**Background**

Owners of small and mid-size pools want the floor cleaned without buying a robot. They already have a filter pump of 0.75 to 1 hp and a floating suction hose. We need the head for that hose: a suction pool cleaner head that creeps over the floor by itself, driven only by the water drawn through it. The dirt goes up the hose to the pool's own filter. We make pool fittings, with our own tool room, presses and assembly line, and will build 30,000 heads a year. It is a cheap product, and cost decides between solutions that both work.

**Goals**

- Travel at least 6 m/min at a nominal 5,000 L/h, with suction at the head anywhere from 5 to 13 kPa.
- Tow 12 m of floating hose, which may pull sideways on the head with 3 N.
- Get out of a corner unaided within a minute.
- Cross lips of 3 mm at drains and joints.
- Have no basket or sieve to empty. A stone that gets under the head must leave through the hose without jamming it.
- Let the hose turn freely, so that it does not coil.
- Let the owner replace the parts that wear on the floor without opening the head.
- Look friendly, like a small creature, on the shelf and in the water.

**Constraints**

- The hose ends in a standard cuff for a 32 mm spigot.
- Overall size is at most 360 x 300 x 210 mm, and dry mass at most 1.5 kg.
- The hose connection holds a straight pull of 50 N. Any corner takes 30 N from below when the head is set down hard.
- The head fills and sinks by itself when lowered into the pool.
- It lives in chlorinated water with sand, and in full sun.

The designer's answer:

**What the water can give**

5,000 L/h is 1.39 kg/s. Through a throat of 16 x 32 mm it runs at 2.7 m/s, which costs 3.7 kPa of velocity head. That leaves little to spare at the weak end of the suction range, so the drive must be simple and its passages open.

**Walking instead of pulsing or rolling**

A valve that interrupts the flow is the simplest drive. In the 26 mm bore of a hose spigot the water carries 1.39 kg/s x 2.6 m/s = 3.6 N, but under an upright hose that force acts upward. The head weighs only about 6.4 N in water, so the jolts would take more than half of the load off the floor rather than push the head along.

Driven wheels would need a gear train that carries the full drive torque in sandy water. With 32 mm wheels, 6 m/min is 60 rpm, so a rotor at 750 rpm needs a reduction of about twelve.

I choose a paddle wheel whose shaft works two trailing legs through eccentrics, half a turn apart. Each sole touches the floor 26 mm behind a shaft that lies 42 mm up, so the leg leans about 31° and wedges. A throw of 1.5 mm gives a 3 mm stroke and a step of about 3 x 42/26 = 4.8 mm. At an estimated 750 rpm, two steps a turn make 7.3 m/min.

The jet meets the 48 mm rotor 17 mm from its axis, where the paddles move at 1.3 m/s. It gives 1.39 x (2.7 - 1.3) x 0.017 = 0.033 N m. If one leg carried the whole 18.4 N that presses the head down, it would need 18.4/cos 31° x 1.5 mm = 0.032 N m. Friction in the leg's eye, at 0.2 on the 12.5 mm eccentric, adds 21.5 x 6.25 mm x 0.2 = 0.027 N m, so the runners must carry nearly half of the load.

**Staying down without being heavy**

Three steel slugs, 28 x 42 mm, total 0.61 kg and weigh 5.2 N under water. Towing the hose needs more grip. Another 12 N from steel would take 1.4 kg and break the mass limit.

So the underside becomes a shallow suction chamber. Rubber strips hang to 2.5 mm above the floor at the sides and back, and a bell closes the base over the legs' openings. I estimate 12 N of hold-down. Ten HDPE runners carry the head with the base plate 6 mm up. The outer pair stands outside the bell, between the side strips and the rollers' arms, so that the hose cannot easily tip the head.

**Feet that find the floor**

Both legs rock on pins of a sprung yoke. Its spring gives 17 N x 14 mm = 0.24 N m, or 3.6 N at the legs' pins 66 mm away. The yoke can fall 5°, which lets the soles reach about 7 mm below the runners. The soles therefore follow hollows and their own wear. The shoes are TPU on acetal legs. The levers are glass-filled PP, which stays stiff and does not swell in water.

**Getting out of corners**

A rounded outline alone would leave the head pushing into a corner. Two worm stages, 18 x 26 = 468 to 1, turn a cam wheel once in 37 s. For about 4 s of that, the cams lift the yoke and drop a third leg. This leg points forward and stands 38 mm left of the middle, so the head backs off and turns. The intermediate gear is HDPE, so that neither mesh runs acetal on acetal.

**Weak pumps, strong pumps and stones**

A sprung flap closes a 19 x 26 mm port in the housing's roof. At 6 kPa the water pulls on it with 3.0 N, 12 mm from its hinge. The 36 N mm just match the spring, and at about 11 kPa the flap is fully open. It limits the rotor's speed, and admits water if the mouth is blocked.

There is no sieve. The gap round the rotor is 7 mm, more than the 6 mm under the base, so a stone that fits under the head has room to pass.

**Three corners that fend off**

The nose is narrow and the back broad, with a 32 mm roller at each corner. A rigid roller would lift the head at every bump, so each sits on a hinged acetal arm that rises 7° and falls 23° between stops. The side rollers stand at 45° to fend off walls; they scrub on the floor as they turn.

The left arm carries its roller farthest out, 29 mm from the pivot. With 30 N there, its tail presses on the base with 30 x 29/10 = 87 N and the shell's ribs must hold the pivot down against 117 N. The nearer 4.2 mm journal gets 78 N about 2 mm from its shoulder, so it sees 21 MPa, or about 42 with the shoulder's notch, against some 65 for acetal.

**Hose swivel**

The connector's 51 mm flange turns between two PTFE washers with 0.4 mm of end play. The ring nut seats on the neck, so it cannot pinch the flange. A 50 N pull goes through about one full turn of the 56 x 3 mm thread. With 0.65 mm of overlap, that is 50/(π x 56 x 0.65) = 0.44 MPa, against some 40 for ABS. An O-ring seals the turbine's outlet inside the neck. The hose is the only line; there are no cables.

**How it is made at 30,000 a year**

This volume pays for injection moulds, so the hard plastic pieces are moulded, with main walls near 2.5 mm.

- Shell, panes, base, housing, connector, rollers and ballast caps are ABS. The shell takes a gloss, and panes, caps and roller halves can be welded.
- Rotor, legs, flap, arms, axles and ring nut are acetal, because they slide, snap or turn in water.
- Strips and window rims are moulded EPDM, for chlorine and sun.
- The eccentrics are pressed and sintered stainless steel, which needs little machining and gives the acetal legs a hard partner.
- The shaft is sawn from ground 316 bar and cross-drilled. The ballast is sawn from bar, plated and sealed in pots.

Two plastic bushes, the O-ring, steel washers, pins and fourteen equal 3.5 x 16 mm screws are bought. Two eye-shaped windows in rubber rims make the face.

**Assembly and service**

Ballast and caps go into the base first, then the intermediate gear on its pin. The turbine is built as a unit with levers, legs and springs, and is screwed into the base. Cam wheel, bell, strips and roller arms follow. The shell, with its windows already in, comes down over them. Its ribs keep the arms' pivots in their saddles, and six screws from below hold it. Runners and shoes snap in from underneath, and the swivel is stacked last.

**Check against the brief**

- Speed: to be tested. I expect 7.3 m/min at 6 kPa, and about 6.6 at 5 kPa, where the flow falls below nominal. The ballast that towing needs costs some of this: one leg carrying all 18.4 N would need 0.059 N m with friction, but the jet gives 0.033 at 750 rpm and about 0.028 at 5 kPa. The leg's real share must be worked out before release, and the jet or eccentrics changed if it nears half.
- Towing: to be tested. With 18.4 N down and the runners' edge 80 mm out, a pull of about 9 N at mid-spigot tips the head. If the hold-down is lost as it lifts, the 6.4 N of weight leave 6.4 x 80/159 = 3.2 N, too little above the hose's 3 N to count on with an estimated weight. Slugs of 25 x 40 mm and an edge 66 mm out would leave 5 x 66/159 = 2 N. This is the main weak spot: the runners must stand wider unless the true weight gives more. Whether the head then slides sideways before the hold-down returns, and whether the wider stance still follows hollow floors, is to be tested.
- Grip: to be tested. A strut at 31° holds surely above a friction of tan 31° = 0.60. I estimate that it still walks down to about 0.5; slimy tiles may stop it, and then the soles must trail less than 26 mm.
- Corner within a minute: to be tested. The head backs off every 37 s, but the angle it turns is only an estimate. Too small a turn needs a longer cam, since the next comes after 74 s.
- Lips of 3 mm: to be tested. The runners' ramps rise 5.2 mm, but a lip that meets the strips first strikes 0.5 mm of rubber. Their 3.5 mm bead must shrink below 3 mm, and the hold-down be estimated again.
- Stones: to be tested. The clearance is there, 7 mm against 6 mm, but a long flat stone may still catch. Sand can reach the legs through their openings, so wear is to be tested.
- Free hose: the swivel turns without end; its drag under suction is to be tested.
- Wearing parts: to be tested for the shoes, which must stretch off square barbs, and of which the third is parked about level with the base plate; to be tested for the runners. Square barbs would release only from inside, so theirs slope at 45° underneath. A hook takes about 3 N to bend clear by 0.45 mm; with a friction of 0.25 that is a pull of 3 x 1.25/0.75 = 5 N, or about 10 N for a runner's two hooks. The real pull is to be tested, since a drain's lip must not pull a runner out. Whether an owner can pinch the rollers' axle barbs free from below is to be tested.
- Friendly look: met in form by the eyes and gloss; buyers must judge it.
- Hose cuff: met, 32 mm spigot.
- Size: met, about 330 x 272 x 182 mm on the floor, and under 200 mm high with the rollers hanging.
- Mass: not shown. The estimated 1.4 kg is too near the limit of 1.5; the pieces' volumes must be summed, and any excess taken from plastic, not ballast.
- Hose pull of 50 N: met in the swivel by calculation; the cuff's grip is to be tested.
- Corner load of 30 N: to be tested. The most loaded journal holds by calculation, but the shell's thin ribs above it take the same force; their buckling is still to be calculated.
- Filling and sinking: three 5 mm holes behind the neck let the air out; to be tested.
- Chlorine, sand and sun: to be tested. ABS ages in sun, chlorine slowly attacks acetal, and sintered stainless steel may pit. The shell needs ASA or a UV-stabilised grade, and the eccentrics wrought 316 if they pit.
- Cost: not costed; it must be before moulds are ordered.

The head cleans floors only and will not climb walls or tight coves.

design.py (build123d, millimetres) builds the pieces and their assembly, and ends with product, the parts list, where each made piece names the folder of its shop programs. Its other words: bodies: what moves as one, the first standing still; joins: how the copies of a body hold; joints: a tree, each at 0 in the pose drawn; holds_by: the pair that keeps a setting, or hand, or load; lifted: off the floor for this move; flexible: thin and springy; stops: copies that meet at the end of a range; loops: pins that close a linkage; couples: gears, screws, belts and cables; followers: pushed along until they touch; rolls: how it runs on the floor; springs: their two ends; order: each copy with the way it comes from, and how far; show: about six seconds of the product at work; comes_out: pulls right out; along: threaded on before the wire is fixed; pushed: stays until it is moved on; yearly: how many are made in a year; spec: the ratings, loads, sizes and flows of such a product; lead: screwed in along its way; tools: tool points with their payload. Part 1 of 3:

FILE: design.py
"""Three-cornered suction pool cleaner head. The nose points to -y, the hose axis is x = y = 0."""
from functools import cache
from math import acos, asin, atan2, ceil, cos, degrees, hypot, pi, radians, sin, sqrt, tan

from build123d import *


WALL = 2.5
DRAFT = 0.6  # ribs, bores and hidden walls
PLAY = 0.3  # on the diameter of moulded running fits
PRESS, PIN_PRESS, FILLED_PRESS = 0.08, 0.06, 0.04  # on the diameter: a bush, a pin in ABS, a pin in glass-filled PP
UP = (Align.CENTER, Align.CENTER, Align.MIN)

# Shell: a low dome, hollowed on both sides, under a three-armed crest
RIM_Z = 6
NOSE_Y, HALF_WIDTH, END_LEAN, SHOULDER_R, BROW_R = -136, 159, 7, 22, 3.5
BACK_Y, BACK_R, HIP_R = 114, 250, 95
DOME_Y, DOME_Z, DOME_R = -12, 74, 700
SIDE_FOOT = [(36, -136), (74, -60), (152, 39)]  # arc of the right wall at the rim
SIDE_TOP, SIDE_TOP_Z = [(29, -135), (56, -47), (144, 46)], 76
CROWN_AT, CROWN_SIZE, CREST_Z = (0, -4, 46), (146, 127, 44), 53  # centre and half axes of the crest's top
FLANK = [(3, -135), (14, -86), (31, -42), (55, 4), (80, 32), (150, 48)]  # the crest's right edge at FLANK_Z
BACK_FLANK = [(160, 56), (100, 66), (50, 68), (0, 60)]
FLANK_Z, FLANK_LEAN, CREST_R, CREST_FOOT_R = 70, 25, 7, 3
MARK_D, MARK_H, MARK_EDGE, MARKS = 15, 0.5, 35, [(37, -118, 43), (133, 26, 46)]  # round pads above the rollers
BLEED_D, BLEED_R, BLEED_TURN = 5, 43, 14  # three holes behind the neck let the air out

# Eyes: a bowed pane in a rubber rim, at the floor of a socket; the pane's flange is welded to the shell from inside
EYE_AT, EYE_TURN, EYE_LEAN, EYE_BOW = (64.5, -30.5, 49.5), 57, 31, 160
EYE_L, EYE_UP, EYE_DOWN, EYE_TIP_R = 122, 14, 19.5, 3
SOCKET_AT, SOCKET_TOP, SOCKET_FLARE, SOCKET_R, SOCKET_EDGE_R = (73, -36), 90, 30, 3, 4.5
SOCKET = [(-76, 90), (-72, 66), (-61, 51), (-35, 37), (0, 31), (35, 37), (62, 52), (90, 90)]  # along the wall, up
RIM_W, RIM_LIP, RIM_LIP_T = 2.1, 0.6, 0.9
RIM_BACK_LIP, RIM_BACK_T, PANE_FLANGE, PANE_SKIRT = 0.8, 0.8, 3, 2  # behind the shell

# Swivel
NECK_D, NECK_Z, NECK_FOOT_D, NECK_STEP_Z, NECK_FOOT_R = 66, 98, 69, 94, 3
THREAD_D, THREAD_PITCH, THREAD_L = 56, 3, 6  # a moulded cap thread of 30 degree flanks
THREAD_H, THREAD_CREST, THREAD_PLAY, THREAD_TURN, THREAD_START = 0.8, 0.6, 0.15, 480, 20
FLANGE_D, FLANGE_T, WASHER_T, END_PLAY = 51, 4, 1, 0.4
NUT_D, NUT_H, NUT_TOP_D, NUT_TOP_H, LUGS, LUG_W, LUG_H = 60.5, 9, 50.5, 17, 8, 4.5, 1.5
COLLAR_D, COLLAR_Z, TOP_Z = 45.6, 136, 182
SPIGOT_D, SPIGOT_BORE, SPIGOT_TAPER = 32, 26, 0.5  # for a 32 mm pool hose cuff
RIDGE_H, RIDGE_W, RIDGE_PITCH, RIDGES = 0.5, 6.5, 14.5, 3
SLEEVE_BORE, SLEEVE_Z = 39, 83  # under the neck; takes the turbine's outlet

# Rollers and their arms. An arm's origin is on its pivot: x along it, -y outward
ROLLER_D, ROLLER_W, ROLLER_CROWN, ROLLER_EDGE_R, HUB_D, HUB_H = 32, 23, 0.6, 2, 8.5, 0.5
AXLE_D, AXLE_HEAD_D, AXLE_HEAD_H, SIDE_PLAY = 5.2, 6.5, 2, 0.4
CUP_D, CUP_H = 9, 2  # round the axle's head on a side roller
STEM_D, LAND, BARB, BARB_L, BARB_W, SLIT_W, SLIT_L, CORE_W = 4.4, 3.2, 0.45, 2.4, 3, 1.6, 8.5, 2.8  # the axle's snap
SPINDLE_D, SPINDLE_L, WIDE_HUB_D = 8.2, 20, 12  # inside the side rollers
PIVOT_Z, REACH, BAR_D, JOURNAL_D = 13, 20, 5.4, 4.2
CHEEK_W, BOSS_D, CHEEK_R, BEND_R = 7.5, 12.6, 2.5, 11
TAIL_R, HEEL_X, HEEL_L, HEEL_W, STOP_REACH, ARM_UP, ARM_DOWN = 3, 26, 10, 4, 10, 7, 23  # stops for 30 degrees of swing
WEB_T, WEB_H, LINK_CORE_W = 3.6, 7.6, 6.2
LINK_D, LINK_X, LINK_L = 11, 6, 17
NOSE_PIVOT_Y, NOSE_GAP, CORNER_AT, CORNER_TURN, CORNER_GAP, GAP_Z = -121, 57, (129, 31), 45, 33.5, 34
NOSE_SPAN, CORNER_SPAN, KEEPER_T = 58, 32, 1.3  # between the saddles
SADDLE_T, SADDLE_FRONT, SADDLE_BACK = 3.5, 5, 12  # the back takes a knock on the roller

# Base, bell and what stands on them. Base, bell and strips shut in a low chamber, whose suction holds the head down with about 12 N
BASE_INSET, PAD_T, PAD_L = 5.2, 1.2, 34
BEAD_H, BEAD_OUT, BEAD_IN, STRIP_L = 3.5, 0.8, 5.5, 174
CHANNEL_SHORT, CHANNEL_LIP, CHANNEL_T, STUD_D, BACK_STRIP_X = 22, 3, 1.5, 2.5, 140
SCREW_D, SCREW_L, SCREW_HEAD_D, SCREW_HEAD_H, PILOT_D, CLEAR_D, SCREW_BOSS_D = 3.5, 16, 6.6, 2.9, 2.8, 3.9, 7
TOWERS, TOWER_Z, TOWER_D, PILOT_H = [(24, -95), (119, 47), (45, 88)], 42, 11.4, 1.5
BALLAST_D, BALLAST_H, BALLASTS, POT_WALL, CAP_T = 28, 42, [(0, -100.5), (84, 64), (-84, 64)], 2.2, 2
FIN_L, FIN_SOLE, FIN_T, FIN_TENON, FIN_PRONG, FIN_SLIT, FIN_ROOT, FIN_BARB, FIN_PLAY = 36, 16, 2.5, 14, 1.4, 1.2, 2.6, 0.5, 0.2  # the play lies under the barbs
FINS = [(side * x, y) for side in (1, -1) for x, y in ((34, -92), (53, -14), (96, 14), (55, 42), (34, 85))]  # lengthwise, clear of the mouth's track
BELL_D, BELL_EDGE_Z, BELL_EDGE_R, BELL_WALL = 166, 23, 12, 2.2
BELL_TOP_D, BELL_Z, BELL_SCREW_R, BELL_SCREW_Z, BELL_PLAY = 48, 76, 70, 13, 0.5
BELL_RIBS, RIB_SWIRL, RIB_ROWS = 15, 10, [(30, 2.6, 2), (50, 2.8, 4.5), (72, 1.8, 0.3)]  # radius, width, height
BELL_HOLES, BELL_HOLE_D, BELL_HOLE_R = 30, 2, 75
BLISTER_W, BLISTER_FRONT, BLISTER_BACK, BLISTER_Z, BLISTER_R = 16, 40, 73, 43, 4  # at the bell's back, over the raised shoes
PIVOT_PIN_PLAY = 1  # from each end of the levers' pin to a stud of the bell

# Turbine: an open jet rises in front of a paddle wheel. At 5,000 L/h and 6 kPa it turns about 750 rpm.
# The gap round the wheel is wider than any stone that passes under the base
HOUSING_W, DUCT_DRAFT, JET_LEAN, JET_OUT, JET_T = 32, 1, 30, 25, 16  # inside; the jet's outer wall lies JET_OUT from the shaft
ROTOR_Y, ROTOR_Z, ROTOR_R, ROTOR_GAP, ROTOR_HUB_D = 10, 42, 24, 7, 11
PADDLES, PADDLE_T, PADDLE_ROOT, PADDLE_CUP = 8, 2, 11, 2.5
OUTLET_BORE, OUTLET_Z, ORING_ID, ORING_CORD, ORING_Z = 30, 94.5, 34, 2.5, 89.5
LAP, LUG_OUT, LUG_Z, LUG_TURN, PROP_Y, PROP_H, FOOT_X, FOOT_Y, FOOT_Z, FOOT_H = 1.2, 5, 27, 20, 30, 9, 26.5, -5, 22, 5.5  # screw lugs and feet

# Legs: two eccentrics, half a turn apart, push two trailing legs, which wedge on the floor and step the head forward at 7 to 8 m/min.
# A leg's origin is in its eye: x toward its sole's side, y up
SHAFT_D = 5.9  # it keeps its running play in the 6 mm bushes once they are pressed in
CROSS_PIN_D, CROSS_PIN_L, STACK_PLAY = 2, 10, 0.3  # ISO 8752 pins; the left end's pin leaves the spacer and its eccentric play
BUSH_D, BUSH_L, BUSH_FLANGE_D, BUSH_FLANGE_T, BUSH_BORE = 8, 8, 12, 1, 6.05  # flanged plain bush 6 x 8 x 8
BUSH_BOSS_D, SPACER_D, SPACER_BORE, SPACER_T = 12.5, 12, 6.4, 1.6  # the spacer is a washer ISO 7089 M6
THROW, ECCENTRIC_D, ECCENTRIC_L, DISC_D, DISC_T = 1.5, 12.5, 6.6, 15.5, 3
LEG_T, LEG_EYE_D, LEG_EYE_L, ANKLE_W, TRAIL = 4, 18, 6, 18, 26  # the sole touches TRAIL behind the eye
SLOT_AT, SLOT_LEAN, SLOT_IN, SLOT_OUT, SLOT_WALL = (13, -15), 22, 7.5, 8.5, 3.5  # for a lever's pin
SHOE_L, SHOE_W, SHOE_H, SOLE_T, SOLE_R, SOLE_TURN, TENON_W, TENON_BARB = 24, 7.6, 10, 4, 48, 4, 14, 0.6
WELL_W, WELL_NEAR, WELL_FAR, WELL_RIM = 10, -4, 52, 3  # the base's opening for a leg, from the shaft

# Levers: the yoke carries the pins that both legs rock on. Its spring presses them down with 2.5 N, to 7 mm under the fins.
# The reverse lever does the same for a third leg, which points forward. A lever's origin is on its pivot: x aft, y up
LEVER_Y, LEVER_Z, LEVER_HUB_D, LEVER_T, REVERSE_X, REVERSE_T = -43, 35, 10, 4.2, 30, 3.3
PIN_D, PIN_L, PIVOT_PIN_L, LEG_PIN_L, PIN_BOSS_D, PIN_LAND = 4, 40, 70, 10, 7.6, 8  # ISO 2338 pins, and ISO 8741 for the legs
YOKE_UP, YOKE_DOWN, YOKE_LIFT, REVERSE_UP, REVERSE_DOWN, REVERSE_PARK = 5, 5, 4, 0.5, 11, 3.5  # degrees, and the parked pin's height
TUBE_D, TUBE_BORE, TIE_D, TIE_BORE, TIE_AT, FOLLOWER_L = 11, 6, 9, 5, (1, -15), 30  # across the yoke and the reverse lever
SPRING_D, SPRING_WIRE, SPRING_COILS, SPRING_FREE, SPRING_L, SPRING_ARM = 11, 1, 3.5, 17, 10, 14  # 17 N as fitted
SHELF_T, SHELF_X, SHELF_RIB, SEAT_W, SEAT_H = 3, 38, 2, 8, 3  # the springs stand on a shelf of the housing

# Timer: two worms turn the cam wheel once in 468 turns of the rotor, 37 s. For 4 s of these it lifts the yoke and drops the reverse lever;
# the third leg then backs the head off and, since it stands to the left, turns it by about a right angle
MODULE, PRESSURE_ANGLE, BACKLASH, MESH_PLAY, WORM_D, WORM_L, WORM_TURNS, GEAR_W = 1, 20, 0.3, 0.15, 11, 12.5, 3, 3
LAY_TEETH, LAY_X, LAY_BOSS_D, LAY_FLOOR, CAM_TEETH, CAM_Z = 18, 41.5, 9, 1.5, 26, 23
CAM_LOW, CAM_HIGH, CAM_NOSE_R, CAM_W, CAM_HUB_D, CAM_START = 6.5, 11, 2.5, 4, 12, 4
STUB_D, CAM_WASHER_D, CAM_WASHER_BORE, CAM_WASHER_T = 7, 9, 4.3, 0.8  # washer ISO 7089 M4

# Bypass: a sprung flap under a port in the housing's roof opens from 6 kPa, and fully at 11. It draws from the shell's room,
# so it relieves a blocked mouth too; twice the pump's flow speeds the rotor by a quarter
BOX_FRONT, BOX_Z, HINGE_Y, PORT_FRONT, PORT_BACK, PORT_W = -50.5, 47, -42, -39.5, -20.5, 26
FLAP_L, FLAP_T, FLAP_LIFT, FLAP_PLAY, STOP_D, STOP_H = 24, 2, 45, 0.3, 2.4, 2.5
WIRE_D, COIL_R, COIL_PITCH, COILS, TAIL_FLAP, TAIL_SHELF, PRELOAD, SPRING_ROOM = 1, 3.5, 1.15, 11, 14, 7.5, 70, 14.5  # the preload allows for the coil settling on its pin

THREAD_ROOT = THREAD_D / 2 - THREAD_H
BASE_Z = RIM_Z + WALL
RISE = ROLLER_D / 2 - PIVOT_Z  # axle above pivot
KEEL = BOSS_D / 2 - RISE  # underside of an arm below its pivot
LINK_KEEL = sqrt(LINK_D ** 2 - LINK_CORE_W ** 2) / 2 - RISE
STEM_HOLE, HEAD_HOLE = STEM_D + 0.2, AXLE_HEAD_D + 0.2
SIDE_TAIL = (PIVOT_Z - BASE_Z - TAIL_R - (KEEL - TAIL_R) * cos(radians(ARM_UP))) / sin(radians(ARM_UP))  # meets the base when the roller has risen
LINK_TAIL = (PIVOT_Z - BASE_Z - KEEL * cos(radians(ARM_UP))) / sin(radians(ARM_UP))
NOSE_TAIL = -2  # the fork's cheeks end in its pivot bar
CHEEK_X = ROLLER_W / 2 + SIDE_PLAY
SIDE_ROLLER_X = CHEEK_X + CHEEK_W + SIDE_PLAY - CORNER_SPAN / 2
SADDLE_Z = PIVOT_Z + (JOURNAL_D + PLAY) / 2
DUCT, CHAMBER = HOUSING_W / 2, ROTOR_R + ROTOR_GAP
ROOF_Z = ROTOR_Z + CHAMBER
BOSS_X = DUCT + BUSH_L - BUSH_FLANGE_T
FLAP_FACE = COIL_R + WIRE_D / 2  # from the hinge to the flap's lower face
KNUCKLE_R, FLAP_W = FLAP_FACE + FLAP_T, HOUSING_W - 2 * FLAP_PLAY
SHELF_GAP = KNUCKLE_R + FLAP_PLAY - WIRE_D / 2 - DUCT * tan(radians(DUCT_DRAFT))  # from the hinge to the spring's short leg
ECCENTRIC_X = BOSS_X + PLAY
WORM_X = ECCENTRIC_X + ECCENTRIC_L + DISC_T
LEG_X, BACK_LEG_X = [x + ECCENTRIC_L / 2 for x in (ECCENTRIC_X, WORM_X + SPACER_T)]
YOKE_X = DUCT + WALL + PLAY / 2
LAY_Y = ROTOR_Y - (WORM_D + MODULE * LAY_TEETH) / 2 - MESH_PLAY
CAM_Y = LAY_Y - (WORM_D + MODULE * CAM_TEETH) / 2 - MESH_PLAY
LAY_Z, CAM_X = CAM_Z - WORM_L / 2, DUCT + WALL + SIDE_PLAY  # the lay gear's foot and the cam wheel's inner face
LAY_L = RIM_Z + LAY_FLOOR + PIN_L + 0.5 - LAY_Z  # its hub stands over its pin
STUB_X = LAY_X + GEAR_W / 2 + SIDE_PLAY
SPRING_Y, SHELF_Z = LEVER_Y - SPRING_ARM, BASE_Z + SHELF_T
COIL_ANGLE = 360 * COILS - degrees(asin(SHELF_GAP / hypot(COIL_R, TAIL_SHELF)) - atan2(COIL_R, TAIL_SHELF))

NOSE = Location((0, NOSE_PIVOT_Y, PIVOT_Z))
RIGHT = Location((*CORNER_AT, PIVOT_Z), (0, 0, CORNER_TURN))
LEFT = Location((-CORNER_AT[0], CORNER_AT[1], PIVOT_Z), (0, 0, -CORNER_TURN))
SHELL_SCREWS = [(side * x, y) for x, y in TOWERS for side in (1, -1)]
BELL_SCREWS = [(BELL_SCREW_R * cos(radians(a)), BELL_SCREW_R * sin(radians(a))) for a in (90, 230, 310)]
FEET = [(side * FOOT_X, FOOT_Y) for side in (1, -1)]
ROTOR, LEVER, CAM = [Plane.YZ.location * Location(at) for at in ((ROTOR_Y, ROTOR_Z), (LEVER_Y, LEVER_Z), (CAM_Y, CAM_Z))]  # x aft, y up, z to the right
FLAP = Plane.YZ.location * Location((HINGE_Y, ROOF_Z - FLAP_PLAY - KNUCKLE_R))  # x toward its tip


def slope(degrees_):
    return tan(radians(degrees_))


def jet_y(out, z):
    """Where a wall along the jet, that far from the shaft, is at this height."""
    return ROTOR_Y - (out + (ROTOR_Z - z) * sin(radians(JET_LEAN))) / cos(radians(JET_LEAN))


def eye_plane(side=1):
    """Touches the middle of an eye: x along it, z outward."""
    turn, lean = radians(side * EYE_TURN), radians(EYE_LEAN)
    return Plane((side * EYE_AT[0], *EYE_AT[1:]), x_dir=(cos(turn), sin(turn), 0), z_dir=(sin(turn) * cos(lean), -cos(turn) * cos(lean), sin(lean)))


def beside(points, by, count=11):
    """Points on the left of the spline through these."""
    line = Edge.make_spline(points)
    return [line @ (k / (count - 1)) + (line % (k / (count - 1))).rotate(Axis.Z, 90) * by for k in range(count)]


def turned(points, rounds=()):
    """The solid that the outline (r, z) sweeps about z; rounds: (number of a corner, radius)."""
    with BuildPart() as body:
        with BuildSketch(Plane.XZ) as section:
            with BuildLine():
                Polyline(points, close=True)
            make_face()
            for corner, radius in rounds:
                fillet(section.vertices().sort_by_distance((*points[corner], 0))[0], radius)
        revolve(axis=Axis.Z)
    return body.part


def pilot(depth):
    """The cored hole for a tapping screw; it has its nominal size half-way along the thread."""
    mouth = PILOT_D / 2 + (SCREW_L - WALL) / 2 * slope(DRAFT)
    return turned([(0, 0), (mouth, 0), (mouth - depth * slope(DRAFT), depth), (0, depth)])


def waisted(d, length):
    """A bore along z that two core pins form, narrowest where they meet."""
    mouth = d / 2 + length / 2 * slope(DRAFT)
    return turned([(0, -length / 2), (mouth, -length / 2), (d / 2, 0), (mouth, length / 2), (0, length / 2)])


def ring(d, bore, high):
    with BuildPart() as body:
        with BuildSketch():
            Circle(d / 2)
            Circle(bore / 2, mode=Mode.SUBTRACT)
        extrude(amount=high)
    return body.part


def seat(d, depth, drafted=0):
    """A hole along z, with a lead-in. It is straight beyond the length that is drafted."""
    lead, mouth = 0.3, d / 2 + drafted * slope(DRAFT)
    land = [(d / 2, drafted)] if drafted else []
    return turned([(0, 0), (mouth + lead, 0), (mouth, lead), *land, (d / 2, depth), (0, depth)])


def thread(root, crest, start, z):
    """One right-handed ridge that stands on the radius root, and begins at that angle and height."""
    sunk = root + (0.2 if crest < root else -0.2)
    foot, tip = THREAD_CREST / 2 + abs(crest - sunk) * slope(30), THREAD_CREST / 2
    with BuildPart() as ridge:
        with BuildSketch(Plane.XZ):
            Polygon((sunk, -foot), (crest, -tip), (crest, tip), (sunk, foot), align=None)
        with BuildLine():
            Helix(THREAD_PITCH, THREAD_PITCH * THREAD_TURN / 360, root)
        sweep(is_frenet=True)
    return Location((0, 0, z), (0, 0, start)) * ridge.part


# ---------------------------------------------------------------- the shell's skin; inset gives the room inside it

def plan(inset):
    """The rim's outline before the sides are hollowed."""
    x, nose = HALF_WIDTH - inset, NOSE_Y + inset
    y = BACK_Y - BACK_R + sqrt((BACK_R - inset) ** 2 - x * x)
    with BuildSketch() as outline:
        with BuildLine():
            ThreePointArc((x, y), (0, BACK_Y - inset), (-x, y))
            Polyline((-x, y), (-x, nose), (x, nose), (x, y))
        make_face()
        fillet(outline.vertices().group_by(Axis.Y)[-1], HIP_R - inset)
        fillet(outline.vertices().group_by(Axis.Y)[0], 50 - inset)
    return outline.sketch


@cache
def dome(inset):
    with BuildPart() as body:
        with BuildSketch(Plane.XY.offset(RIM_Z)):
            add(plan(inset))
        extrude(amount=DOME_Z + RIM_Z, taper=END_LEAN)
        with Locations((0, DOME_Y, DOME_Z - DOME_R)):
            Sphere(DOME_R - inset, rotation=(90, 90, 0), mode=Mode.INTERSECT)
        fillet(body.faces().filter_by(GeomType.SPHERE)[0].edges(), SHOULDER_R - inset)
    return body.part


def side_arc(z):
    """The right wall's outer face at this height."""
    k = (z - RIM_Z) / (SIDE_TOP_Z - RIM_Z)
    return Edge.make_three_point_arc(*[Vector(foot) + (Vector(top) - Vector(foot)) * k for foot, top in zip(SIDE_FOOT, SIDE_TOP)])


@cache
def eye_socket(inset):
    turn = radians(EYE_TURN)
    wall = Plane((*SOCKET_AT, 0), x_dir=(cos(turn), sin(turn), 0), z_dir=(sin(turn), -cos(turn), 0))
    with BuildPart() as body:
        for out in (-42, 14):
            k = 1 + out * slope(SOCKET_FLARE) / 60
            edge = beside([(x * k, SOCKET_TOP + (z - SOCKET_TOP) * k) for x, z in SOCKET], -inset / cos(radians(SOCKET_FLARE)))
            with BuildSketch(wall.offset(out)):
                with BuildLine():
                    Spline(edge)
                    Line(edge[-1], edge[0])
                make_face()
        loft(ruled=True)
        with Locations(eye_plane().offset(EYE_BOW)):
            Cylinder(EYE_BOW + inset, 300, rotation=(90, 0, 0), mode=Mode.INTERSECT)
        split(bisect_by=Plane.XY.offset(SIDE_TOP_Z + 2), keep=Keep.BOTTOM)
        if not inset:
            fillet(body.faces().filter_by(GeomType.CYLINDER)[0].edges().sort_by(Axis.Z)[0], SOCKET_R)
    return body.part


@cache
def side_hollow(inset):
    """All that lies outside the right wall and its eye socket."""
    with BuildPart() as body:
        for z in (0, SIDE_TOP_Z + 4):
            arc = side_arc(z)
            centre, over = arc.arc_center, degrees(25 / arc.radius)
            front, middle, back = [centre + (arc @ k - centre).rotate(Axis.Z, turn) * (1 + 1.03 * inset / arc.radius) for k, turn in ((0, over), (0.5, 0), (1, -over))]
            with BuildSketch(Plane.XY.offset(z)):
                with BuildLine():
                    ThreePointArc(front, middle, back)
                    Polyline(back, (260, 60), (260, -200), (front.X, -200), front)
                make_face()
        loft(ruled=True)
        add(eye_socket(inset))
        split(bisect_by=Plane.XY.offset(SIDE_TOP_Z), keep=Keep.BOTTOM)
        if not inset:
            fillet(body.edges().filter_by(lambda e: e.length > EYE_L and e.center().Z > RIM_Z).sort_by(Axis.Z)[0], SOCKET_EDGE_R)
    return body.part


def bank(foot, inset, far):
    """All that lies outside one leaning flank of the crest."""
    with BuildPart() as body:
        for z in (CROWN_AT[2] - 2, NECK_STEP_Z):
            edge = beside(foot, (z - FLANK_Z) * slope(FLANK_LEAN) + inset / cos(radians(FLANK_LEAN)))
            with BuildSketch(Plane.XY.offset(z)):
                with BuildLine():
                    Spline(edge)
                    Polyline(edge[-1], *far, edge[0])
                make_face()
        loft(ruled=True)
    return body.part


@cache
def crest(inset):
    with BuildPart() as crown:
        Sphere(1, rotation=(0, 90, 0))
        scale(by=tuple(half - inset for half in CROWN_SIZE))
    right = bank(FLANK, inset, [(200, 40), (200, -160)])
    back = bank(BACK_FLANK + [(-x, y) for x, y in BACK_FLANK[-2::-1]], inset, [(-160, 200), (160, 200)])
    with BuildPart() as body:
        with Locations(CROWN_AT):
            add(crown.part)
        add([right, right.mirror(Plane.YZ), back], mode=Mode.SUBTRACT)
        split(bisect_by=Plane.XY.offset(CREST_Z - inset))
        fillet(body.edges().group_by(lambda e: e.center().Z > FLANK_Z)[-1], CREST_R - inset)
    return body.part


def mark_planes():
    """On the right wall, under each round pad."""
    wall = side_hollow(0).faces().sort_by_distance(MARKS[0])[0]
    spots = [wall.closest_points(at)[0] for at in MARKS]
    return [Plane(spot, z_dir=-wall.normal_at(spot)) for spot in spots]


@cache
def skin():
    """The shell as one full body."""
    hollows = [side_hollow(0), side_hollow(0).mirror(Plane.YZ)]
    bore, lead = (FLANGE_D + 2 * PLAY) / 2, 0.4
    neck = turned([(0, 78), (NECK_FOOT_D / 2 + 2, 78), (NECK_FOOT_D / 2, NECK_STEP_Z), (NECK_D / 2, NECK_STEP_Z + 0.5), (NECK_D / 2 - 0.2, NECK_Z),
                   (THREAD_ROOT, NECK_Z), (THREAD_ROOT, NECK_Z + THREAD_L),
                   (bore + lead, NECK_Z + THREAD_L), (bore + 0.1, NECK_Z + THREAD_L - lead), (bore, NECK_Z), (0, NECK_Z)], [(2, 1), (4, 1.5)])
    with BuildPart() as pads:
        for plane in mark_planes():
            with Locations(plane.offset(-1)):
                Cone(MARK_D / 2 + 1 / slope(MARK_EDGE), MARK_D / 2 - MARK_H / slope(MARK_EDGE), 1 + MARK_H, align=UP)
        mirror(about=Plane.YZ)
    with BuildPart() as body:
        add(dome(0))
        add(hollows, mode=Mode.SUBTRACT)
        top = dome(0).shell()
        fillet([e for e in body.edges() if e.center().Z > RIM_Z + 1 and top.distance_to(e @ 0.5) < 0.01 and min(h.distance_to(e @ 0.5) for h in hollows) < 0.01], BROW_R)
        below = body.part
        add(crest(0))
        fillet(new_edges(below, crest(0), combined=body.part), CREST_FOOT_R)
        below = body.part
        add(neck)
        fillet(new_edges(below, neck, combined=body.part), NECK_FOOT_R)
        add(pads.part)
        add(thread(THREAD_ROOT, THREAD_D / 2, THREAD_START, NECK_Z + 1))
    return body.part


@cache
def room():
    """What the shell leaves free inside, round its bosses, its sleeve and the ribs that keep the pivots down."""
    ledge, bore = NECK_Z - WALL, SLEEVE_BORE / 2
    neck = turned([(0, 66), (NECK_FOOT_D / 2 - WALL + 3, 66), (NECK_FOOT_D / 2 - WALL, NECK_STEP_Z - 2), (NECK_D / 2 - WALL, NECK_STEP_Z - 1),
                   (NECK_D / 2 - WALL - 0.2, ledge), (OUTLET_BORE / 2, ledge), (OUTLET_BORE / 2, NECK_Z), (0, NECK_Z)])
    sleeve = turned([(bore - 0.05, ledge), (bore + 0.1, SLEEVE_Z + 1), (bore + 0.7, SLEEVE_Z), (bore + 2, SLEEVE_Z), (bore + 2.2, ledge)])
    with BuildPart() as fittings:
        with BuildSketch(Plane.XY.offset(TOWER_Z)):
            with Locations(TOWERS):
                Circle(SCREW_BOSS_D / 2)
        extrude(amount=40, taper=-DRAFT)
        with Locations([(*at, TOWER_Z) for at in TOWERS]):
            add(pilot(30), mode=Mode.SUBTRACT)
        with BuildSketch(Plane.XY.offset(SADDLE_Z)):
            with Locations(Location((NOSE_SPAN / 2 - 0.2, NOSE_PIVOT_Y)), Location(CORNER_AT, CORNER_TURN) * Location((CORNER_SPAN / 2, 0))):
                Rectangle(16, KEEPER_T, align=(Align.MIN, Align.CENTER))
            with Locations(Location(CORNER_AT, CORNER_TURN) * Location((-(CORNER_SPAN + SADDLE_T) / 2, SADDLE_FRONT))):
                Rectangle(KEEPER_T, 22, align=(Align.CENTER, Align.MAX))
        extrude(amount=60, taper=-DRAFT)
        mirror(about=Plane.YZ)
    with BuildPart() as body:
        add(dome(WALL))
        add([side_hollow(WALL), side_hollow(WALL).mirror(Plane.YZ)], mode=Mode.SUBTRACT)
        add(crest(WALL))
        add(neck)
        add(sleeve, mode=Mode.SUBTRACT)
        add(fittings.part, mode=Mode.SUBTRACT)
    return body.part


def gateways():
    """The three roller openings, as bodies that reach through the wall."""
    with BuildPart() as body:
        for place, width, near in ((NOSE, NOSE_GAP, 6), (RIGHT, CORNER_GAP, 1.5), (LEFT, CORNER_GAP, 1.5)):
            high, low = GAP_Z - PIVOT_Z, -PIVOT_Z
            foot, top = width / 2 + RIM_Z * slope(1.5), width / 2 - (GAP_Z - RIM_Z) * slope(1.5)
            with BuildSketch(Plane(place * Plane.XZ.offset(near).location)) as opening:
                Polygon((-foot, low), (foot, low), (top, high), (-top, high), align=None)
                fillet(opening.vertices().group_by(Axis.Y)[-1], 2)
            extrude(amount=16)
    return body.part


def lens(grow):
    """An eye's outline, grown from the outer edge of its rubber rim."""
    tip = EYE_L / 2 + EYE_TIP_R
    with BuildSketch() as outline:
        with BuildLine():
            ThreePointArc((-tip, 0), (0, EYE_UP), (tip, 0))
            ThreePointArc((tip, 0), (0, -EYE_DOWN), (-tip, 0))
        make_face()
        fillet(outline.vertices(), EYE_TIP_R)
        if grow:
            offset(amount=grow)
    return outline.sketch


def bowed(outline, inner, outer, taper=0):
    """A layer of an eye, between two heights over the socket's floor."""
    with BuildPart() as body:
        with BuildSketch(Plane.XY.offset(inner - 1)):
            add(outline)
        extrude(amount=30, taper=taper)
        with Locations((0, 0, EYE_BOW)):
            Cylinder(EYE_BOW - inner, 80, rotation=(90, 0, 0), mode=Mode.INTERSECT)
            Cylinder(EYE_BOW - outer, 80, rotation=(90, 0, 0), mode=Mode.SUBTRACT)
    return body.part


def eye_holes():
    return [eye_plane(side).location * bowed(lens(-RIM_LIP), -WALL - 0.5, 3) for side in (1, -1)]


def bleed_holes():
    with BuildPart() as holes:
        with BuildSketch(Plane.XY.offset(SLEEVE_Z - WALL)):
            with PolarLocations(BLEED_R, 3, 90 - BLEED_TURN, 2 * BLEED_TURN, endpoint=True):
                Circle(BLEED_D / 2)
        extrude(amount=NECK_STEP_Z - SLEEVE_Z, taper=-1)
    return holes.part


def make_shell():
    with BuildPart() as shell:
        add(skin())
        add(room(), mode=Mode.SUBTRACT)
        add(gateways(), mode=Mode.SUBTRACT)
        add(eye_holes(), mode=Mode.SUBTRACT)
        add(bleed_holes(), mode=Mode.SUBTRACT)
    return shell.part


def make_pane():
    """The window stands in the shell's opening; a groove in its flange shuts in the rim's back lip."""
    window = RIM_LIP - RIM_W
    with BuildPart() as pane:
        add(bowed(lens(PANE_FLANGE - RIM_LIP), -2 * WALL, -WALL))
        add(bowed(lens(RIM_BACK_LIP - RIM_LIP + 0.2), -WALL - RIM_BACK_T, 0), mode=Mode.SUBTRACT)
        add(bowed(lens(window), -WALL - 1, 0, taper=DRAFT))
        add(bowed(lens(window - PANE_SKIRT), -3 * WALL, -WALL), mode=Mode.SUBTRACT)
    return pane.part


def make_pane_rim():
    """Its groove grips the shell's edge, and its front lip covers the gap to the pane."""
    with BuildPart() as rim:
        add(bowed(lens(0), 0, RIM_LIP_T))
        add(bowed(lens(-RIM_LIP), -WALL, 0))
        add(bowed(lens(RIM_BACK_LIP - RIM_LIP), -WALL - RIM_BACK_T, -WALL))
        add(bowed(lens(-RIM_W), -WALL, WALL), mode=Mode.SUBTRACT)
        add(bowed(lens(RIM_LIP - RIM_W), -2 * WALL, 0), mode=Mode.SUBTRACT)
    return rim.part


# ---------------------------------------------------------------- swivel

CONNECTOR_Z = NECK_Z + WASHER_T


def make_connector():
    collar, top, wall = COLLAR_Z - CONNECTOR_Z, TOP_Z - CONNECTOR_Z, (SPIGOT_D - SPIGOT_BORE) / 2
    spigot = lambda z: SPIGOT_D / 2 - (z - (collar + top) / 2) * slope(SPIGOT_TAPER)
    collar_r = COLLAR_D / 2 - (collar - FLANGE_T) * slope(DRAFT)
    with BuildPart() as connector:
        add(turned([(COLLAR_D / 2 - wall, 0), (FLANGE_D / 2 - 0.4, 0), (FLANGE_D / 2, 0.4), (FLANGE_D / 2 - 0.05, FLANGE_T), (COLLAR_D / 2, FLANGE_T), (collar_r, collar),
                    (spigot(collar), collar + 0.8), (spigot(top), top), (SPIGOT_BORE / 2 - 0.3, top), (SPIGOT_BORE / 2 + 0.3, collar - wall + 1.2), (collar_r - wall, collar - wall + 0.4)],
                   [(5, 1.5), (6, 0.8), (8, 0.6), (9, 3), (10, 0.8)]))
        for k in range(RIDGES):
            high = top - k * RIDGE_PITCH
            low, r = high - RIDGE_W, spigot(high)
            add(turned([(r - 1, low), (r, low), (r + RIDGE_H, low + 0.8), (r + RIDGE_H, high - 1.5), (r - 0.2, high), (r - 1, high)], [(2, 1), (3, 2)]))
    return connector.part


def make_ring_nut():
    """Screwed down on the neck's shoulder, it leaves the connector its end play."""
    roof, bore, skirt = 2 * WASHER_T + FLANGE_T + END_PLAY, COLLAR_D / 2 + 0.2, THREAD_D / 2 + THREAD_PLAY
    flanks = THREAD_CREST + (THREAD_H - THREAD_PLAY) * slope(30) + 0.02  # between the middles of two ridges that bear on each other
    with BuildPart() as nut:
        add(turned([(skirt + 0.2, 0), (NUT_D / 2, 0), (NUT_D / 2 - 0.2, NUT_H), (NUT_TOP_D / 2, NUT_H + 0.3), (NUT_TOP_D / 2 - 0.4, NUT_TOP_H), (bore, NUT_TOP_H),
                    (bore + 0.15, roof), (skirt, roof), (skirt + 0.06, 0.14)], [(2, 0.8), (3, 0.8), (4, 0.8)]))
        add(thread(skirt + 0.06, THREAD_ROOT + THREAD_PLAY, THREAD_START + 360 * flanks / THREAD_PITCH, 1))
        with BuildSketch():
            with PolarLocations(NUT_D / 2 + LUG_H / 2 - 0.6, LUGS):
                RectangleRounded(LUG_H + 1.2, LUG_W, 0.7)
        extrude(amount=NUT_H - 0.9, taper=1.5)
    return nut.part


WASHER_BORE = COLLAR_D + 2 * PLAY


def make_thrust_washer():
    return ring(FLANGE_D, WASHER_BORE, WASHER_T)


# ---------------------------------------------------------------- rollers and arms

def half_roller(runs_on, lets_out):
    """Two halves are welded rim to rim; water floods them between the hubs. The hub runs on one diameter, and the face lets another out."""
    r, face, inner = ROLLER_D / 2, ROLLER_W / 2 - HUB_H, ROLLER_D / 2 - WALL
    (bore, hub), (hole, boss) = [((d + PLAY) / 2, HUB_D if d == AXLE_D else WIDE_HUB_D) for d in (runs_on, lets_out)]
    step = [(hole + 0.05, face - 2), (bore, face - 2)] if hole < bore else []
    with BuildPart() as half:
        with BuildSketch(Plane.XZ) as section:
            with BuildLine():
                Polyline((r - ROLLER_CROWN, face), (boss / 2, face), (boss / 2 - HUB_H, ROLLER_W / 2), (hole, ROLLER_W / 2), *step, (bore + face * slope(DRAFT), 0.6), (hub / 2, 0.6),
                         (hub / 2 + 0.2, face - 2), (inner - 0.3, face - 2), (inner, 0), (r - 0.2, 0), (r, 0.2))
                ThreePointArc((r, 0.2), (r - ROLLER_CROWN / 3, face / 2), (r - ROLLER_CROWN, face))
            make_face()
            fillet(section.vertices().sort_by_distance((r, face, 0))[0], ROLLER_EDGE_R)
        revolve(axis=Axis.Z)
        # the rims interlock by two tongues and two rebates
        with BuildSketch():
            Circle(inner + LAP - 0.1)
            Circle(inner, mode=Mode.SUBTRACT)
            with Locations(Location((0.3, -0.3), 90), Location((-0.3, 0.3), 270)):
                Rectangle(r + 1, r + 1, align=Align.MIN, mode=Mode.SUBTRACT)
        extrude(amount=-LAP)
        with BuildSketch():
            Circle(inner + LAP)
            Circle(inner - 1, mode=Mode.SUBTRACT)
            with Locations(Location((0, 0), 0), Location((0, 0), 180)):
                Rectangle(r, r, align=Align.MIN, mode=Mode.SUBTRACT)
        extrude(amount=LAP + 0.2, mode=Mode.SUBTRACT)
    return half.part


def make_roller_half():
    """Either half of the nose roller."""
    return half_roller(AXLE_D, AXLE_D)


def make_roller_front():
    """The outer half of a side roller: it runs on the arm's spindle, and the axle's head keeps it on."""
    bore, face = AXLE_HEAD_D / 2 + PLAY, ROLLER_W / 2 - HUB_H
    with BuildPart() as half:
        add(half_roller(SPINDLE_D, AXLE_D))
        add(turned([(bore, face), (CUP_D / 2 + 0.1, face), (CUP_D / 2, ROLLER_W / 2 + CUP_H), (bore, ROLLER_W / 2 + CUP_H)], [(2, 0.4)]))
    return half.part


def make_roller_back():
    return half_roller(SPINDLE_D, SPINDLE_D)


AXLE_L = 2 * CHEEK_X + LAND + 0.25  # from under the head to the barb


def make_axle():
    """Its shoulder meets the arm as the slit barb snaps in."""
    stem = STEM_D / 2
    with BuildPart() as axle:
        add(turned([(0, AXLE_HEAD_H), (AXLE_HEAD_D / 2, AXLE_HEAD_H - 0.1), (AXLE_HEAD_D / 2, 0), (AXLE_D / 2, 0), (AXLE_D / 2, -2 * CHEEK_X), (stem, -2 * CHEEK_X),
                    (stem, -AXLE_L), (stem + BARB, -AXLE_L), (stem + BARB, -AXLE_L - 0.5), (stem - 0.4, -AXLE_L - BARB_L), (0, -AXLE_L - BARB_L)], [(1, 0.7)]))
        with BuildSketch(Plane.XZ):
            with Locations((0, -AXLE_L - BARB_L)):
                SlotOverall(2 * SLIT_L, SLIT_W, rotation=90)
        extrude(amount=AXLE_D, both=True, mode=Mode.SUBTRACT)
        # flats, where the barb can't give
        with Locations([(0, side * (AXLE_D + BARB_W) / 2, -AXLE_L - BARB_L) for side in (1, -1)]):
            Box(2 * AXLE_D, AXLE_D, BARB_L, align=UP, mode=Mode.SUBTRACT)
    return axle.part


ARM_TILT = degrees(atan2(RISE, REACH))
ARM_PLANE = Plane((0, 0, 0), x_dir=(1, 0, 0), z_dir=(0, RISE, REACH))  # through pivot and axle


def pivot_bar(span):
    """Lies along x, with a shoulder inside each saddle."""
    shoulder, end = span / 2 - SIDE_PLAY / 2, span / 2 + SADDLE_T + 0.5
    half = [(BAR_D / 2, shoulder - 0.2), (JOURNAL_D / 2, shoulder), (JOURNAL_D / 2, end - 0.5), (JOURNAL_D / 2 - 0.5, end), (0, end + 0.1)]
    return turned([(r, -z) for r, z in half[::-1]] + half).rotate(Axis.Y, 90)


def bar_web(plane):
    """Stiffens a side roller's pivot bar, which is loaded near one end."""
    with BuildPart() as web:
        with BuildSketch(plane):
            Rectangle(CORNER_SPAN - 1.5, WEB_T)
        extrude(amount=WEB_H / 2, both=True, taper=1)
    return web.part


def spindle():
    """Stands on an arm along z; it carries a side roller, whose axle passes through it."""
    r = SPINDLE_D / 2
    return turned([(0, -1.5), (r, -1.5), (r, SPINDLE_L - 0.3), (r - 0.3, SPINDLE_L), (0, SPINDLE_L)])


def spindle_bore():
    bore, stem = AXLE_D / 2 + 0.1, STEM_HOLE / 2
    return turned([(0, -LAND - 0.5), (stem, -LAND - 0.5), (stem, -0.15), (stem + 0.15, 0), (bore, 0), (bore + SPINDLE_L * slope(DRAFT), SPINDLE_L), (0, SPINDLE_L)])


ARM_SPINDLE = Plane((SIDE_ROLLER_X - CHEEK_X, -REACH, RISE), z_dir=(1, 0, 0)).location
LINK_SPINDLE = Plane((LINK_X, -LINK_L, RISE), z_dir=(0, -1, 0)).location


def cheek(tail):
    """One side of a fork, from its inner face at x = 0; it ends that far behind the pivot."""
    boss_at, tail_at = Vector(-REACH, RISE), Vector(tail, TAIL_R - KEEL)
    way = (tail_at - boss_at).normalized()
    top = way.rotate(Axis.Z, degrees(acos((BOSS_D / 2 - TAIL_R) / (tail_at - boss_at).length)))
    with BuildPart() as body:
        with BuildSketch(Plane.YZ):
            with BuildLine():
                ThreePointArc(boss_at + top * BOSS_D / 2, boss_at - way * BOSS_D / 2, (-REACH, -KEEL))
                Line((-REACH, -KEEL), (tail, -KEEL))
                ThreePointArc((tail, -KEEL), tail_at + way * TAIL_R, tail_at + top * TAIL_R)
                Line(tail_at + top * TAIL_R, boss_at + top * BOSS_D / 2)
            make_face()
        extrude(amount=CHEEK_W)
        fillet([e for f in body.faces().filter_by(Axis.X) for e in f.edges()], CHEEK_R)
    return body.part


def cheek_slot(tail):
    """Cores a cheek out from below, and takes the axle's barb."""
    axle, deep, end = -hypot(REACH, RISE), 7, max(tail - 2, 0)
    with BuildPart() as body:
        with BuildSketch(ARM_PLANE.offset(-deep)):
            with Locations((LAND - 0.05, axle - 4)):
                Rectangle(CORE_W + 0.1, end + 4 - axle, align=Align.MIN)
        extrude(amount=2 * deep, taper=DRAFT)
        with BuildSketch(Plane.YZ):
            with Locations(Location((0, 0), -ARM_TILT)):
                Polygon((axle - 5, -deep), (end + 1, -deep), (end + 1, 1.1), (axle, 4), (axle - 2, 4), (axle - 5, 1), align=None)
        extrude(amount=CHEEK_W, mode=Mode.INTERSECT)
    return body.part


def axle_hole(x, toward, d, depth):
    """Enters an arm at x, with a lead-in."""
    lead = 0.15
    return Plane((x, -REACH, RISE), z_dir=(toward, 0, 0)).location * turned([(0, 0), (d / 2 + lead, 0), (d / 2, lead), (d / 2, depth), (0, depth)])


def make_nose_fork():
    """The axle's head sits in the left cheek, its barb catches in the right one. A heel at each end of the bar meets the base when the roller has risen."""
    right, risen = Location((CHEEK_X, 0, 0)), radians(ARM_TILT + ARM_UP)
    slot = right * cheek_slot(NOSE_TAIL)
    with BuildPart() as fork:
        with Locations(right):
            add(cheek(NOSE_TAIL))
        with BuildSketch(Plane(ARM_PLANE.location * Location((CHEEK_X + CHEEK_W / 2, -BEND_R, 0), (90, 0, 0)))):
            Circle(BAR_D / 2 - 0.2)
        revolve(axis=Axis(ARM_PLANE.from_local_coords((CHEEK_X + CHEEK_W / 2 + BEND_R, -BEND_R, 0)), -ARM_PLANE.z_dir), revolution_arc=90)
        with BuildSketch(ARM_PLANE):
            with Locations((HEEL_X, 0)):
                Rectangle(HEEL_W, HEEL_L, align=(Align.CENTER, Align.MIN))
        extrude(amount=(PIVOT_Z - BASE_Z - HEEL_L * sin(risen)) / cos(risen), both=True, taper=DRAFT)
        mirror(about=Plane.YZ)
        add(pivot_bar(NOSE_SPAN))
        add([slot, slot.mirror(Plane.YZ)], mode=Mode.SUBTRACT)
        add(axle_hole(CHEEK_X, 1, STEM_HOLE, LAND + 0.5), mode=Mode.SUBTRACT)
        add(axle_hole(-CHEEK_X - CHEEK_W, 1, HEAD_HOLE, CHEEK_W + 1), mode=Mode.SUBTRACT)
    return fork.part


def make_side_arm():
    inner = Location((SIDE_ROLLER_X - CHEEK_X, 0, 0))
    with BuildPart() as arm:
        add(inner * cheek(SIDE_TAIL).mirror(Plane.YZ))
        add([pivot_bar(CORNER_SPAN), bar_web(ARM_PLANE), ARM_SPINDLE * spindle()])
        add(inner * cheek_slot(SIDE_TAIL).mirror(Plane.YZ), mode=Mode.SUBTRACT)
        add(ARM_SPINDLE * spindle_bore(), mode=Mode.SUBTRACT)
    return arm.part


def make_side_link():
    """Carries the left roller on its end; its tail meets the base when the roller has risen."""
    with BuildPart() as link:
        with Locations(Plane.XZ * Location((LINK_X, RISE, 0))):
            add(turned([(0, -3), (LINK_D / 2, -2.8), (LINK_D / 2, LINK_L), (0, LINK_L)], [(1, 1.5), (2, 0.5)]))
        with BuildSketch():
            with Locations((LINK_X, LINK_TAIL + KEEL * slope(1))):
                RectangleRounded(LINK_D + 0.6, LINK_TAIL + 3, 1, align=(Align.CENTER, Align.MAX))
        extrude(amount=KEEL, both=True, taper=1)
        add([pivot_bar(CORNER_SPAN), bar_web(Plane.XY), LINK_SPINDLE * spindle()])
        add(LINK_SPINDLE * spindle_bore(), mode=Mode.SUBTRACT)
        # cored from below; the axle's barb catches at the pocket's front
        with BuildSketch(Plane.XZ.offset(LINK_L - LAND)):
            r = LINK_CORE_W / 2 - 0.1
            with BuildLine():
                ThreePointArc((LINK_X + r, RISE), (LINK_X, RISE + r), (LINK_X - r, RISE))
                Polyline((LINK_X - r, RISE), (LINK_X - r - 0.15, -WEB_H / 2), (LINK_X + r + 0.15, -WEB_H / 2), (LINK_X + r, RISE))
            make_face()
        extrude(amount=LAND - LINK_L - 0.8, mode=Mode.SUBTRACT)
        with BuildSketch(Plane.XY.offset(-WEB_H / 2)):
            with Locations((LINK_X, LINK_TAIL - 2)):
                Rectangle(2 * r, LINK_TAIL - 2, align=(Align.CENTER, Align.MAX))
        extrude(amount=WEB_H / 2 + RISE - 2, taper=1, mode=Mode.SUBTRACT)
    return link.part


# ---------------------------------------------------------------- base, fins, strips, ballast and bell

MOUTH_FRONT, MOUTH_BACK = jet_y(JET_OUT + WALL, RIM_Z), jet_y(JET_OUT - JET_T - WALL, BASE_Z)  # of the housing's spigot
MOUTH_Y, MOUTH_L = (MOUTH_FRONT + MOUTH_BACK) / 2, MOUTH_BACK - MOUTH_FRONT
WELLS = [(x, ROTOR_Y + way * (WELL_NEAR + WELL_FAR) / 2) for x, way in ((LEG_X, 1), (-LEG_X, 1), (-BACK_LEG_X, -1))]
POT_BORE, POT_H = BALLAST_D + 0.2, BALLAST_H + CAP_T + 0.4


def tower(top):
    """A screw well, open below; its top is sunk to take the boss."""
    head, r, seat = top - WALL, TOWER_D / 2, SCREW_BOSS_D / 2 + 0.15
    grow = (top - RIM_Z) * slope(1)
    return turned([(r - 1.8 + grow, RIM_Z), (r + grow, RIM_Z), (r - 0.1, top + PILOT_H), (seat + 0.4, top + PILOT_H), (seat, top + PILOT_H - 0.4), (seat, top), (CLEAR_D / 2, top), (CLEAR_D / 2, head), (r - 1.8, head)])


def saddle():
    """Takes one end of a pivot from above."""
    with BuildPart() as body:
        with BuildSketch(Plane.XY.offset(BASE_Z - PIVOT_Z)):
            with Locations((0, -SADDLE_FRONT)):
                Rectangle(SADDLE_T, SADDLE_FRONT + SADDLE_BACK, align=(Align.CENTER, Align.MIN))
        extrude(amount=SADDLE_Z - BASE_Z, taper=1)
        r = (JOURNAL_D + PLAY) / 2
        with BuildSketch(Plane.YZ):
            with BuildLine():
                ThreePointArc((-r, 0), (0, -r), (r, 0))
                Polyline((r, 0), (r + 0.4, 2 * r), (-r - 0.4, 2 * r), (-r, 0))
            make_face()
        extrude(amount=SADDLE_T, both=True, mode=Mode.SUBTRACT)
    return body.part

def tongue(left, right, keel):
    """Reaches out under an arm, whose fall its tip stops."""
    tip = Vector(-STOP_REACH, -keel).rotate(Axis.Z, ARM_DOWN)
    top, under = BASE_Z - PIVOT_Z, RIM_Z - PAD_T - PIVOT_Z
    with BuildPart() as body:
        with BuildSketch(Plane.YZ.offset(left)):
            Polygon((1, under), (1, top), (0, top), (tip.X, tip.Y), (tip.X + 0.1, under), align=None)
        extrude(amount=right - left)
    return body.part


def make_base():
    side = side_arc(RIM_Z)
    screws = [(at, TOWER_Z) for at in SHELL_SCREWS] + [(at, BELL_SCREW_Z) for at in BELL_SCREWS]
    corners = [(NOSE, NOSE_SPAN), (RIGHT, CORNER_SPAN), (LEFT, CORNER_SPAN)]
    flat = lambda place: Location((place.position.X, place.position.Y), place.orientation.Z)
    near, far = CHEEK_X + 1, CHEEK_X + CHEEK_W
    with BuildPart() as base:
        with BuildSketch(Plane.XY.offset(RIM_Z)):
            add(plan(BASE_INSET))
            with Locations(side.arc_center, (-side.arc_center.X, side.arc_center.Y)):
                Circle(side.radius + BASE_INSET, mode=Mode.SUBTRACT)
            for place, span in corners:
                with Locations(flat(place)):
                    Rectangle(span - 0.4, 20, align=(Align.CENTER, Align.MAX), mode=Mode.SUBTRACT)
            with Locations(FINS):
                Rectangle(FIN_T + 0.15, FIN_TENON + 0.1, mode=Mode.SUBTRACT)
            with Locations((0, MOUTH_Y)):
                Rectangle(HOUSING_W + 2 * WALL + PLAY, MOUTH_L + PLAY, mode=Mode.SUBTRACT)
        extrude(amount=WALL)
        # thicker corners, with the arms' stops
        with BuildSketch(Plane.XY.offset(RIM_Z)):
            for place, span in corners:
                with Locations(flat(place)):
                    Rectangle(span - 0.4, PAD_L, align=(Align.CENTER, Align.MIN))
        extrude(amount=-PAD_T)
        add([NOSE * tongue(near, far, KEEL), NOSE * tongue(-far, -near, KEEL), RIGHT * tongue(0.1 - CORNER_SPAN / 2, SIDE_ROLLER_X - near, KEEL),
             LEFT * tongue(LINK_X - LINK_D / 2 - 1, LINK_X + LINK_D / 2 + 1, LINK_KEEL)])
        for at, top in screws:
            with Locations((*at, RIM_Z - PAD_T)):
                Cylinder(TOWER_D / 2 - 0.6, WALL + PAD_T, align=UP, mode=Mode.SUBTRACT)
            with Locations(at):
                add(tower(top))
        # a rimmed opening for each leg
        with BuildSketch(Plane.XY.offset(BASE_Z)):
            with Locations(WELLS):
                RectangleRounded(WELL_W + 4, WELL_FAR - WELL_NEAR + 4, 3)
        extrude(amount=WELL_RIM, taper=1)
        for at in WELLS:
            with BuildSketch(Plane.XY.offset(RIM_Z)):
                with Locations(at):
                    RectangleRounded(WELL_W, WELL_FAR - WELL_NEAR, 1)
            extrude(amount=WALL + WELL_RIM, taper=-1, mode=Mode.SUBTRACT)
        # bosses for the housing's feet and the lay gear's pin
        with BuildSketch(Plane.XY.offset(FOOT_Z - WALL)):
            with Locations(FEET):
                Circle(SCREW_BOSS_D / 2)
        extrude(amount=BASE_Z + WALL - FOOT_Z, taper=-DRAFT)
        with Locations([Location((*at, FOOT_Z - WALL), (180, 0, 0)) for at in FEET]):
            add(pilot(SCREW_L), mode=Mode.SUBTRACT)
        with Locations((LAY_X, LAY_Y, BASE_Z)):
            Cone(LAY_BOSS_D / 2, LAY_BOSS_D / 2 - 0.2, LAY_Z - BASE_Z, align=UP)
        with Locations(Location((LAY_X, LAY_Y, LAY_Z), (180, 0, 0))):
            add(seat(PIN_D - PIN_PRESS, LAY_Z - RIM_Z - LAY_FLOOR), mode=Mode.SUBTRACT)
        # a pad under the free end of the springs' shelf
        with Locations((REVERSE_X + REVERSE_T / 2, SPRING_Y, BASE_Z)):
            Box(WALL, SPRING_D, REVERSE_X * slope(DRAFT), align=UP)
        # studs that keep the side strips from creeping along the edge
        arc = side_strip_path().edge()
        turn = degrees((STRIP_L / 2 - CHANNEL_SHORT + STUD_D / 2 + 0.6) / arc.radius)
        studs = [arc.arc_center + Vector(0, arc.radius + BASE_INSET + STUD_D / 2 + 0.5, WALL).rotate(Axis.Z, end * turn) for end in (1, -1)]
        with Locations([side_strip_place(hand) * Location(at) for hand in (1, -1) for at in studs]):
            Cone(STUD_D / 2, STUD_D / 2 - 0.2, 2, align=UP)
        # pots for the ballast
        spread = POT_H * slope(DRAFT)
        with Locations([(*at, BASE_Z) for at in BALLASTS]):
            add(turned([(POT_BORE / 2, 0), (POT_BORE / 2 + POT_WALL, 0), (POT_BORE / 2 + POT_WALL - spread, POT_H), (POT_BORE / 2 + spread, POT_H)]))
        with Locations([place * Location((end * (span + SADDLE_T) / 2, 0, 0)) for place, span in corners for end in (1, -1)]):
            add(saddle())
    return base.part


def make_fin():
    """A thin runner with ramps at both ends; x runs along it and y up. Two hooks snap through the base; their barbs slope underneath, so that a firm pull frees them."""
    end, hook, catch = FIN_TENON / 2, FIN_TENON / 2 - FIN_PRONG, BASE_Z + FIN_PLAY
    half = [(FIN_SOLE / 2, 0), (FIN_L / 2, RIM_Z - 0.8), (FIN_L / 2, RIM_Z), (end + FIN_SLIT, RIM_Z), (end + FIN_SLIT, FIN_ROOT), (end, FIN_ROOT), (end, catch),
            (end + FIN_BARB, catch + 0.5), (end - 0.5, BASE_Z + 2.5), (hook, BASE_Z + 2.5), (hook, FIN_ROOT), (hook - FIN_SLIT, FIN_ROOT), (hook - FIN_SLIT, BASE_Z + 2.5)]
    with BuildPart() as fin:
        with BuildSketch() as outline:
            Polygon(*half, *[(-x, y) for x, y in half[::-1]], align=None)
            fillet(outline.vertices().group_by(Axis.Y)[0], 6)
            fillet(outline.vertices().filter_by_position(Axis.Y, FIN_ROOT - 0.01, FIN_ROOT + 0.01), 0.5)
        extrude(amount=FIN_T / 2, both=True)
    return fin.part


def edge_strip(path):
    """A bead under the rim, with a channel round the base's edge that the shell shuts in; the outside lies on the path's right."""
    short = CHANNEL_SHORT / path.length
    across = lambda line: Plane(line @ 0, x_dir=(line % 0).rotate(Axis.Z, -90), z_dir=-(line % 0))
    middle = path.trim(short, 1 - short)
    with BuildPart() as strip:
        with BuildSketch(across(path)) as bead:
            with Locations((BEAD_OUT, 0)):
                Rectangle(BEAD_OUT + BEAD_IN, BEAD_H, align=Align.MAX)
            fillet(bead.vertices().group_by(Axis.Y)[0], 1.6)
            chamfer(bead.vertices().group_by(Axis.X)[-1].sort_by(Axis.Y)[-1], 0.5)
        sweep(path=path)
        with BuildSketch(across(middle)):
            inner, top = -BASE_INSET - CHANNEL_LIP, WALL + CHANNEL_T
            Polygon((-WALL - 0.2, -CHANNEL_T), (-WALL - 0.2, 0), (-WALL - 1.7, top), (inner, top), (inner, WALL + 0.5), (inner + 1, WALL), (-BASE_INSET, WALL), (-BASE_INSET, 0), (inner, 0), (inner, -CHANNEL_T), align=None)
        sweep(path=middle)
    return strip.part


def side_strip_path():
    """Its middle is the origin, the outside toward -y."""
    r = side_arc(RIM_Z).radius
    x, y = r * sin(STRIP_L / 2 / r), r * (cos(STRIP_L / 2 / r) - 1)
    return Wire([Edge.make_three_point_arc((-x, y), (0, 0), (x, y))])


def side_strip_place(side):
    arc = side_arc(RIM_Z)
    k = (STRIP_L / 2 - 0.5) / arc.length
    return Location((side * (arc @ k).X, (arc @ k).Y, RIM_Z), (0, 0, side * degrees(atan2((arc % k).Y, (arc % k).X))))


def back_strip_path():
    rim = plan(0).wire().edges()
    behind = Box(2 * BACK_STRIP_X, BACK_Y + 1, 2, align=(Align.CENTER, Align.MIN, Align.CENTER), mode=Mode.PRIVATE)
    arcs = [part for edge in rim if edge.center().Y > 0 for part in (edge & behind).edges()]
    path = Wire(arcs)
    return path if (path @ 0).X > 0 else Wire([Edge.make_three_point_arc(e @ 1, e @ 0.5, e @ 0) for e in path.order_edges()[::-1]])


def make_side_strip():
    return edge_strip(side_strip_path())


def make_back_strip():
    return edge_strip(back_strip_path())


def make_ballast():
    with BuildPart() as slug:
        Cylinder(BALLAST_D / 2, BALLAST_H, align=UP)
    return slug.part


def make_ballast_cap():
    """Welded on a pot; its ring stops just short of the sawn slug."""
    spread = POT_H * slope(DRAFT)
    r, ring = POT_BORE / 2 + POT_WALL - spread, POT_BORE / 2 + spread - 0.1
    with BuildPart() as cap:
        add(turned([(0, CAP_T), (r - 0.1, CAP_T), (r, 0), (ring, 0), (ring - 0.3, -CAP_T), (ring - 1.5, -CAP_T), (ring - 1.7, 0), (0, 0)], [(1, 0.8)]))
    return cap.part


BELL_SLOPE = (BELL_Z - BELL_EDGE_Z) / (BELL_D - BELL_TOP_D) * 2


def bell_body(inset):
    drop, r = inset * hypot(1, BELL_SLOPE), BELL_D / 2 - inset
    cone = lambda radius: BELL_Z - drop - (radius - BELL_TOP_D / 2) * BELL_SLOPE
    top = BELL_TOP_D / 2 - (drop - inset) / BELL_SLOPE
    with BuildPart() as body:
        with BuildSketch(Plane.XY.offset(BLISTER_Z - inset)):
            with Locations([(side * LEG_X, BLISTER_BACK - inset) for side in (1, -1)]):
                RectangleRounded(BLISTER_W - 2 * inset, BLISTER_BACK - BLISTER_FRONT, BLISTER_R + 0.5 - inset, align=(Align.CENTER, Align.MAX))
        extrude(amount=BASE_Z + inset - BLISTER_Z, taper=-1)
        fillet(body.edges().group_by(Axis.Z)[-1], BLISTER_R - inset)
        add(turned([(0, BASE_Z), (r, BASE_Z), (r - 0.4, cone(r - 0.4)), (top, BELL_Z - inset), (0, BELL_Z - inset)], [(2, BELL_EDGE_R - inset), (3, 3 - inset)]))
    return body.part
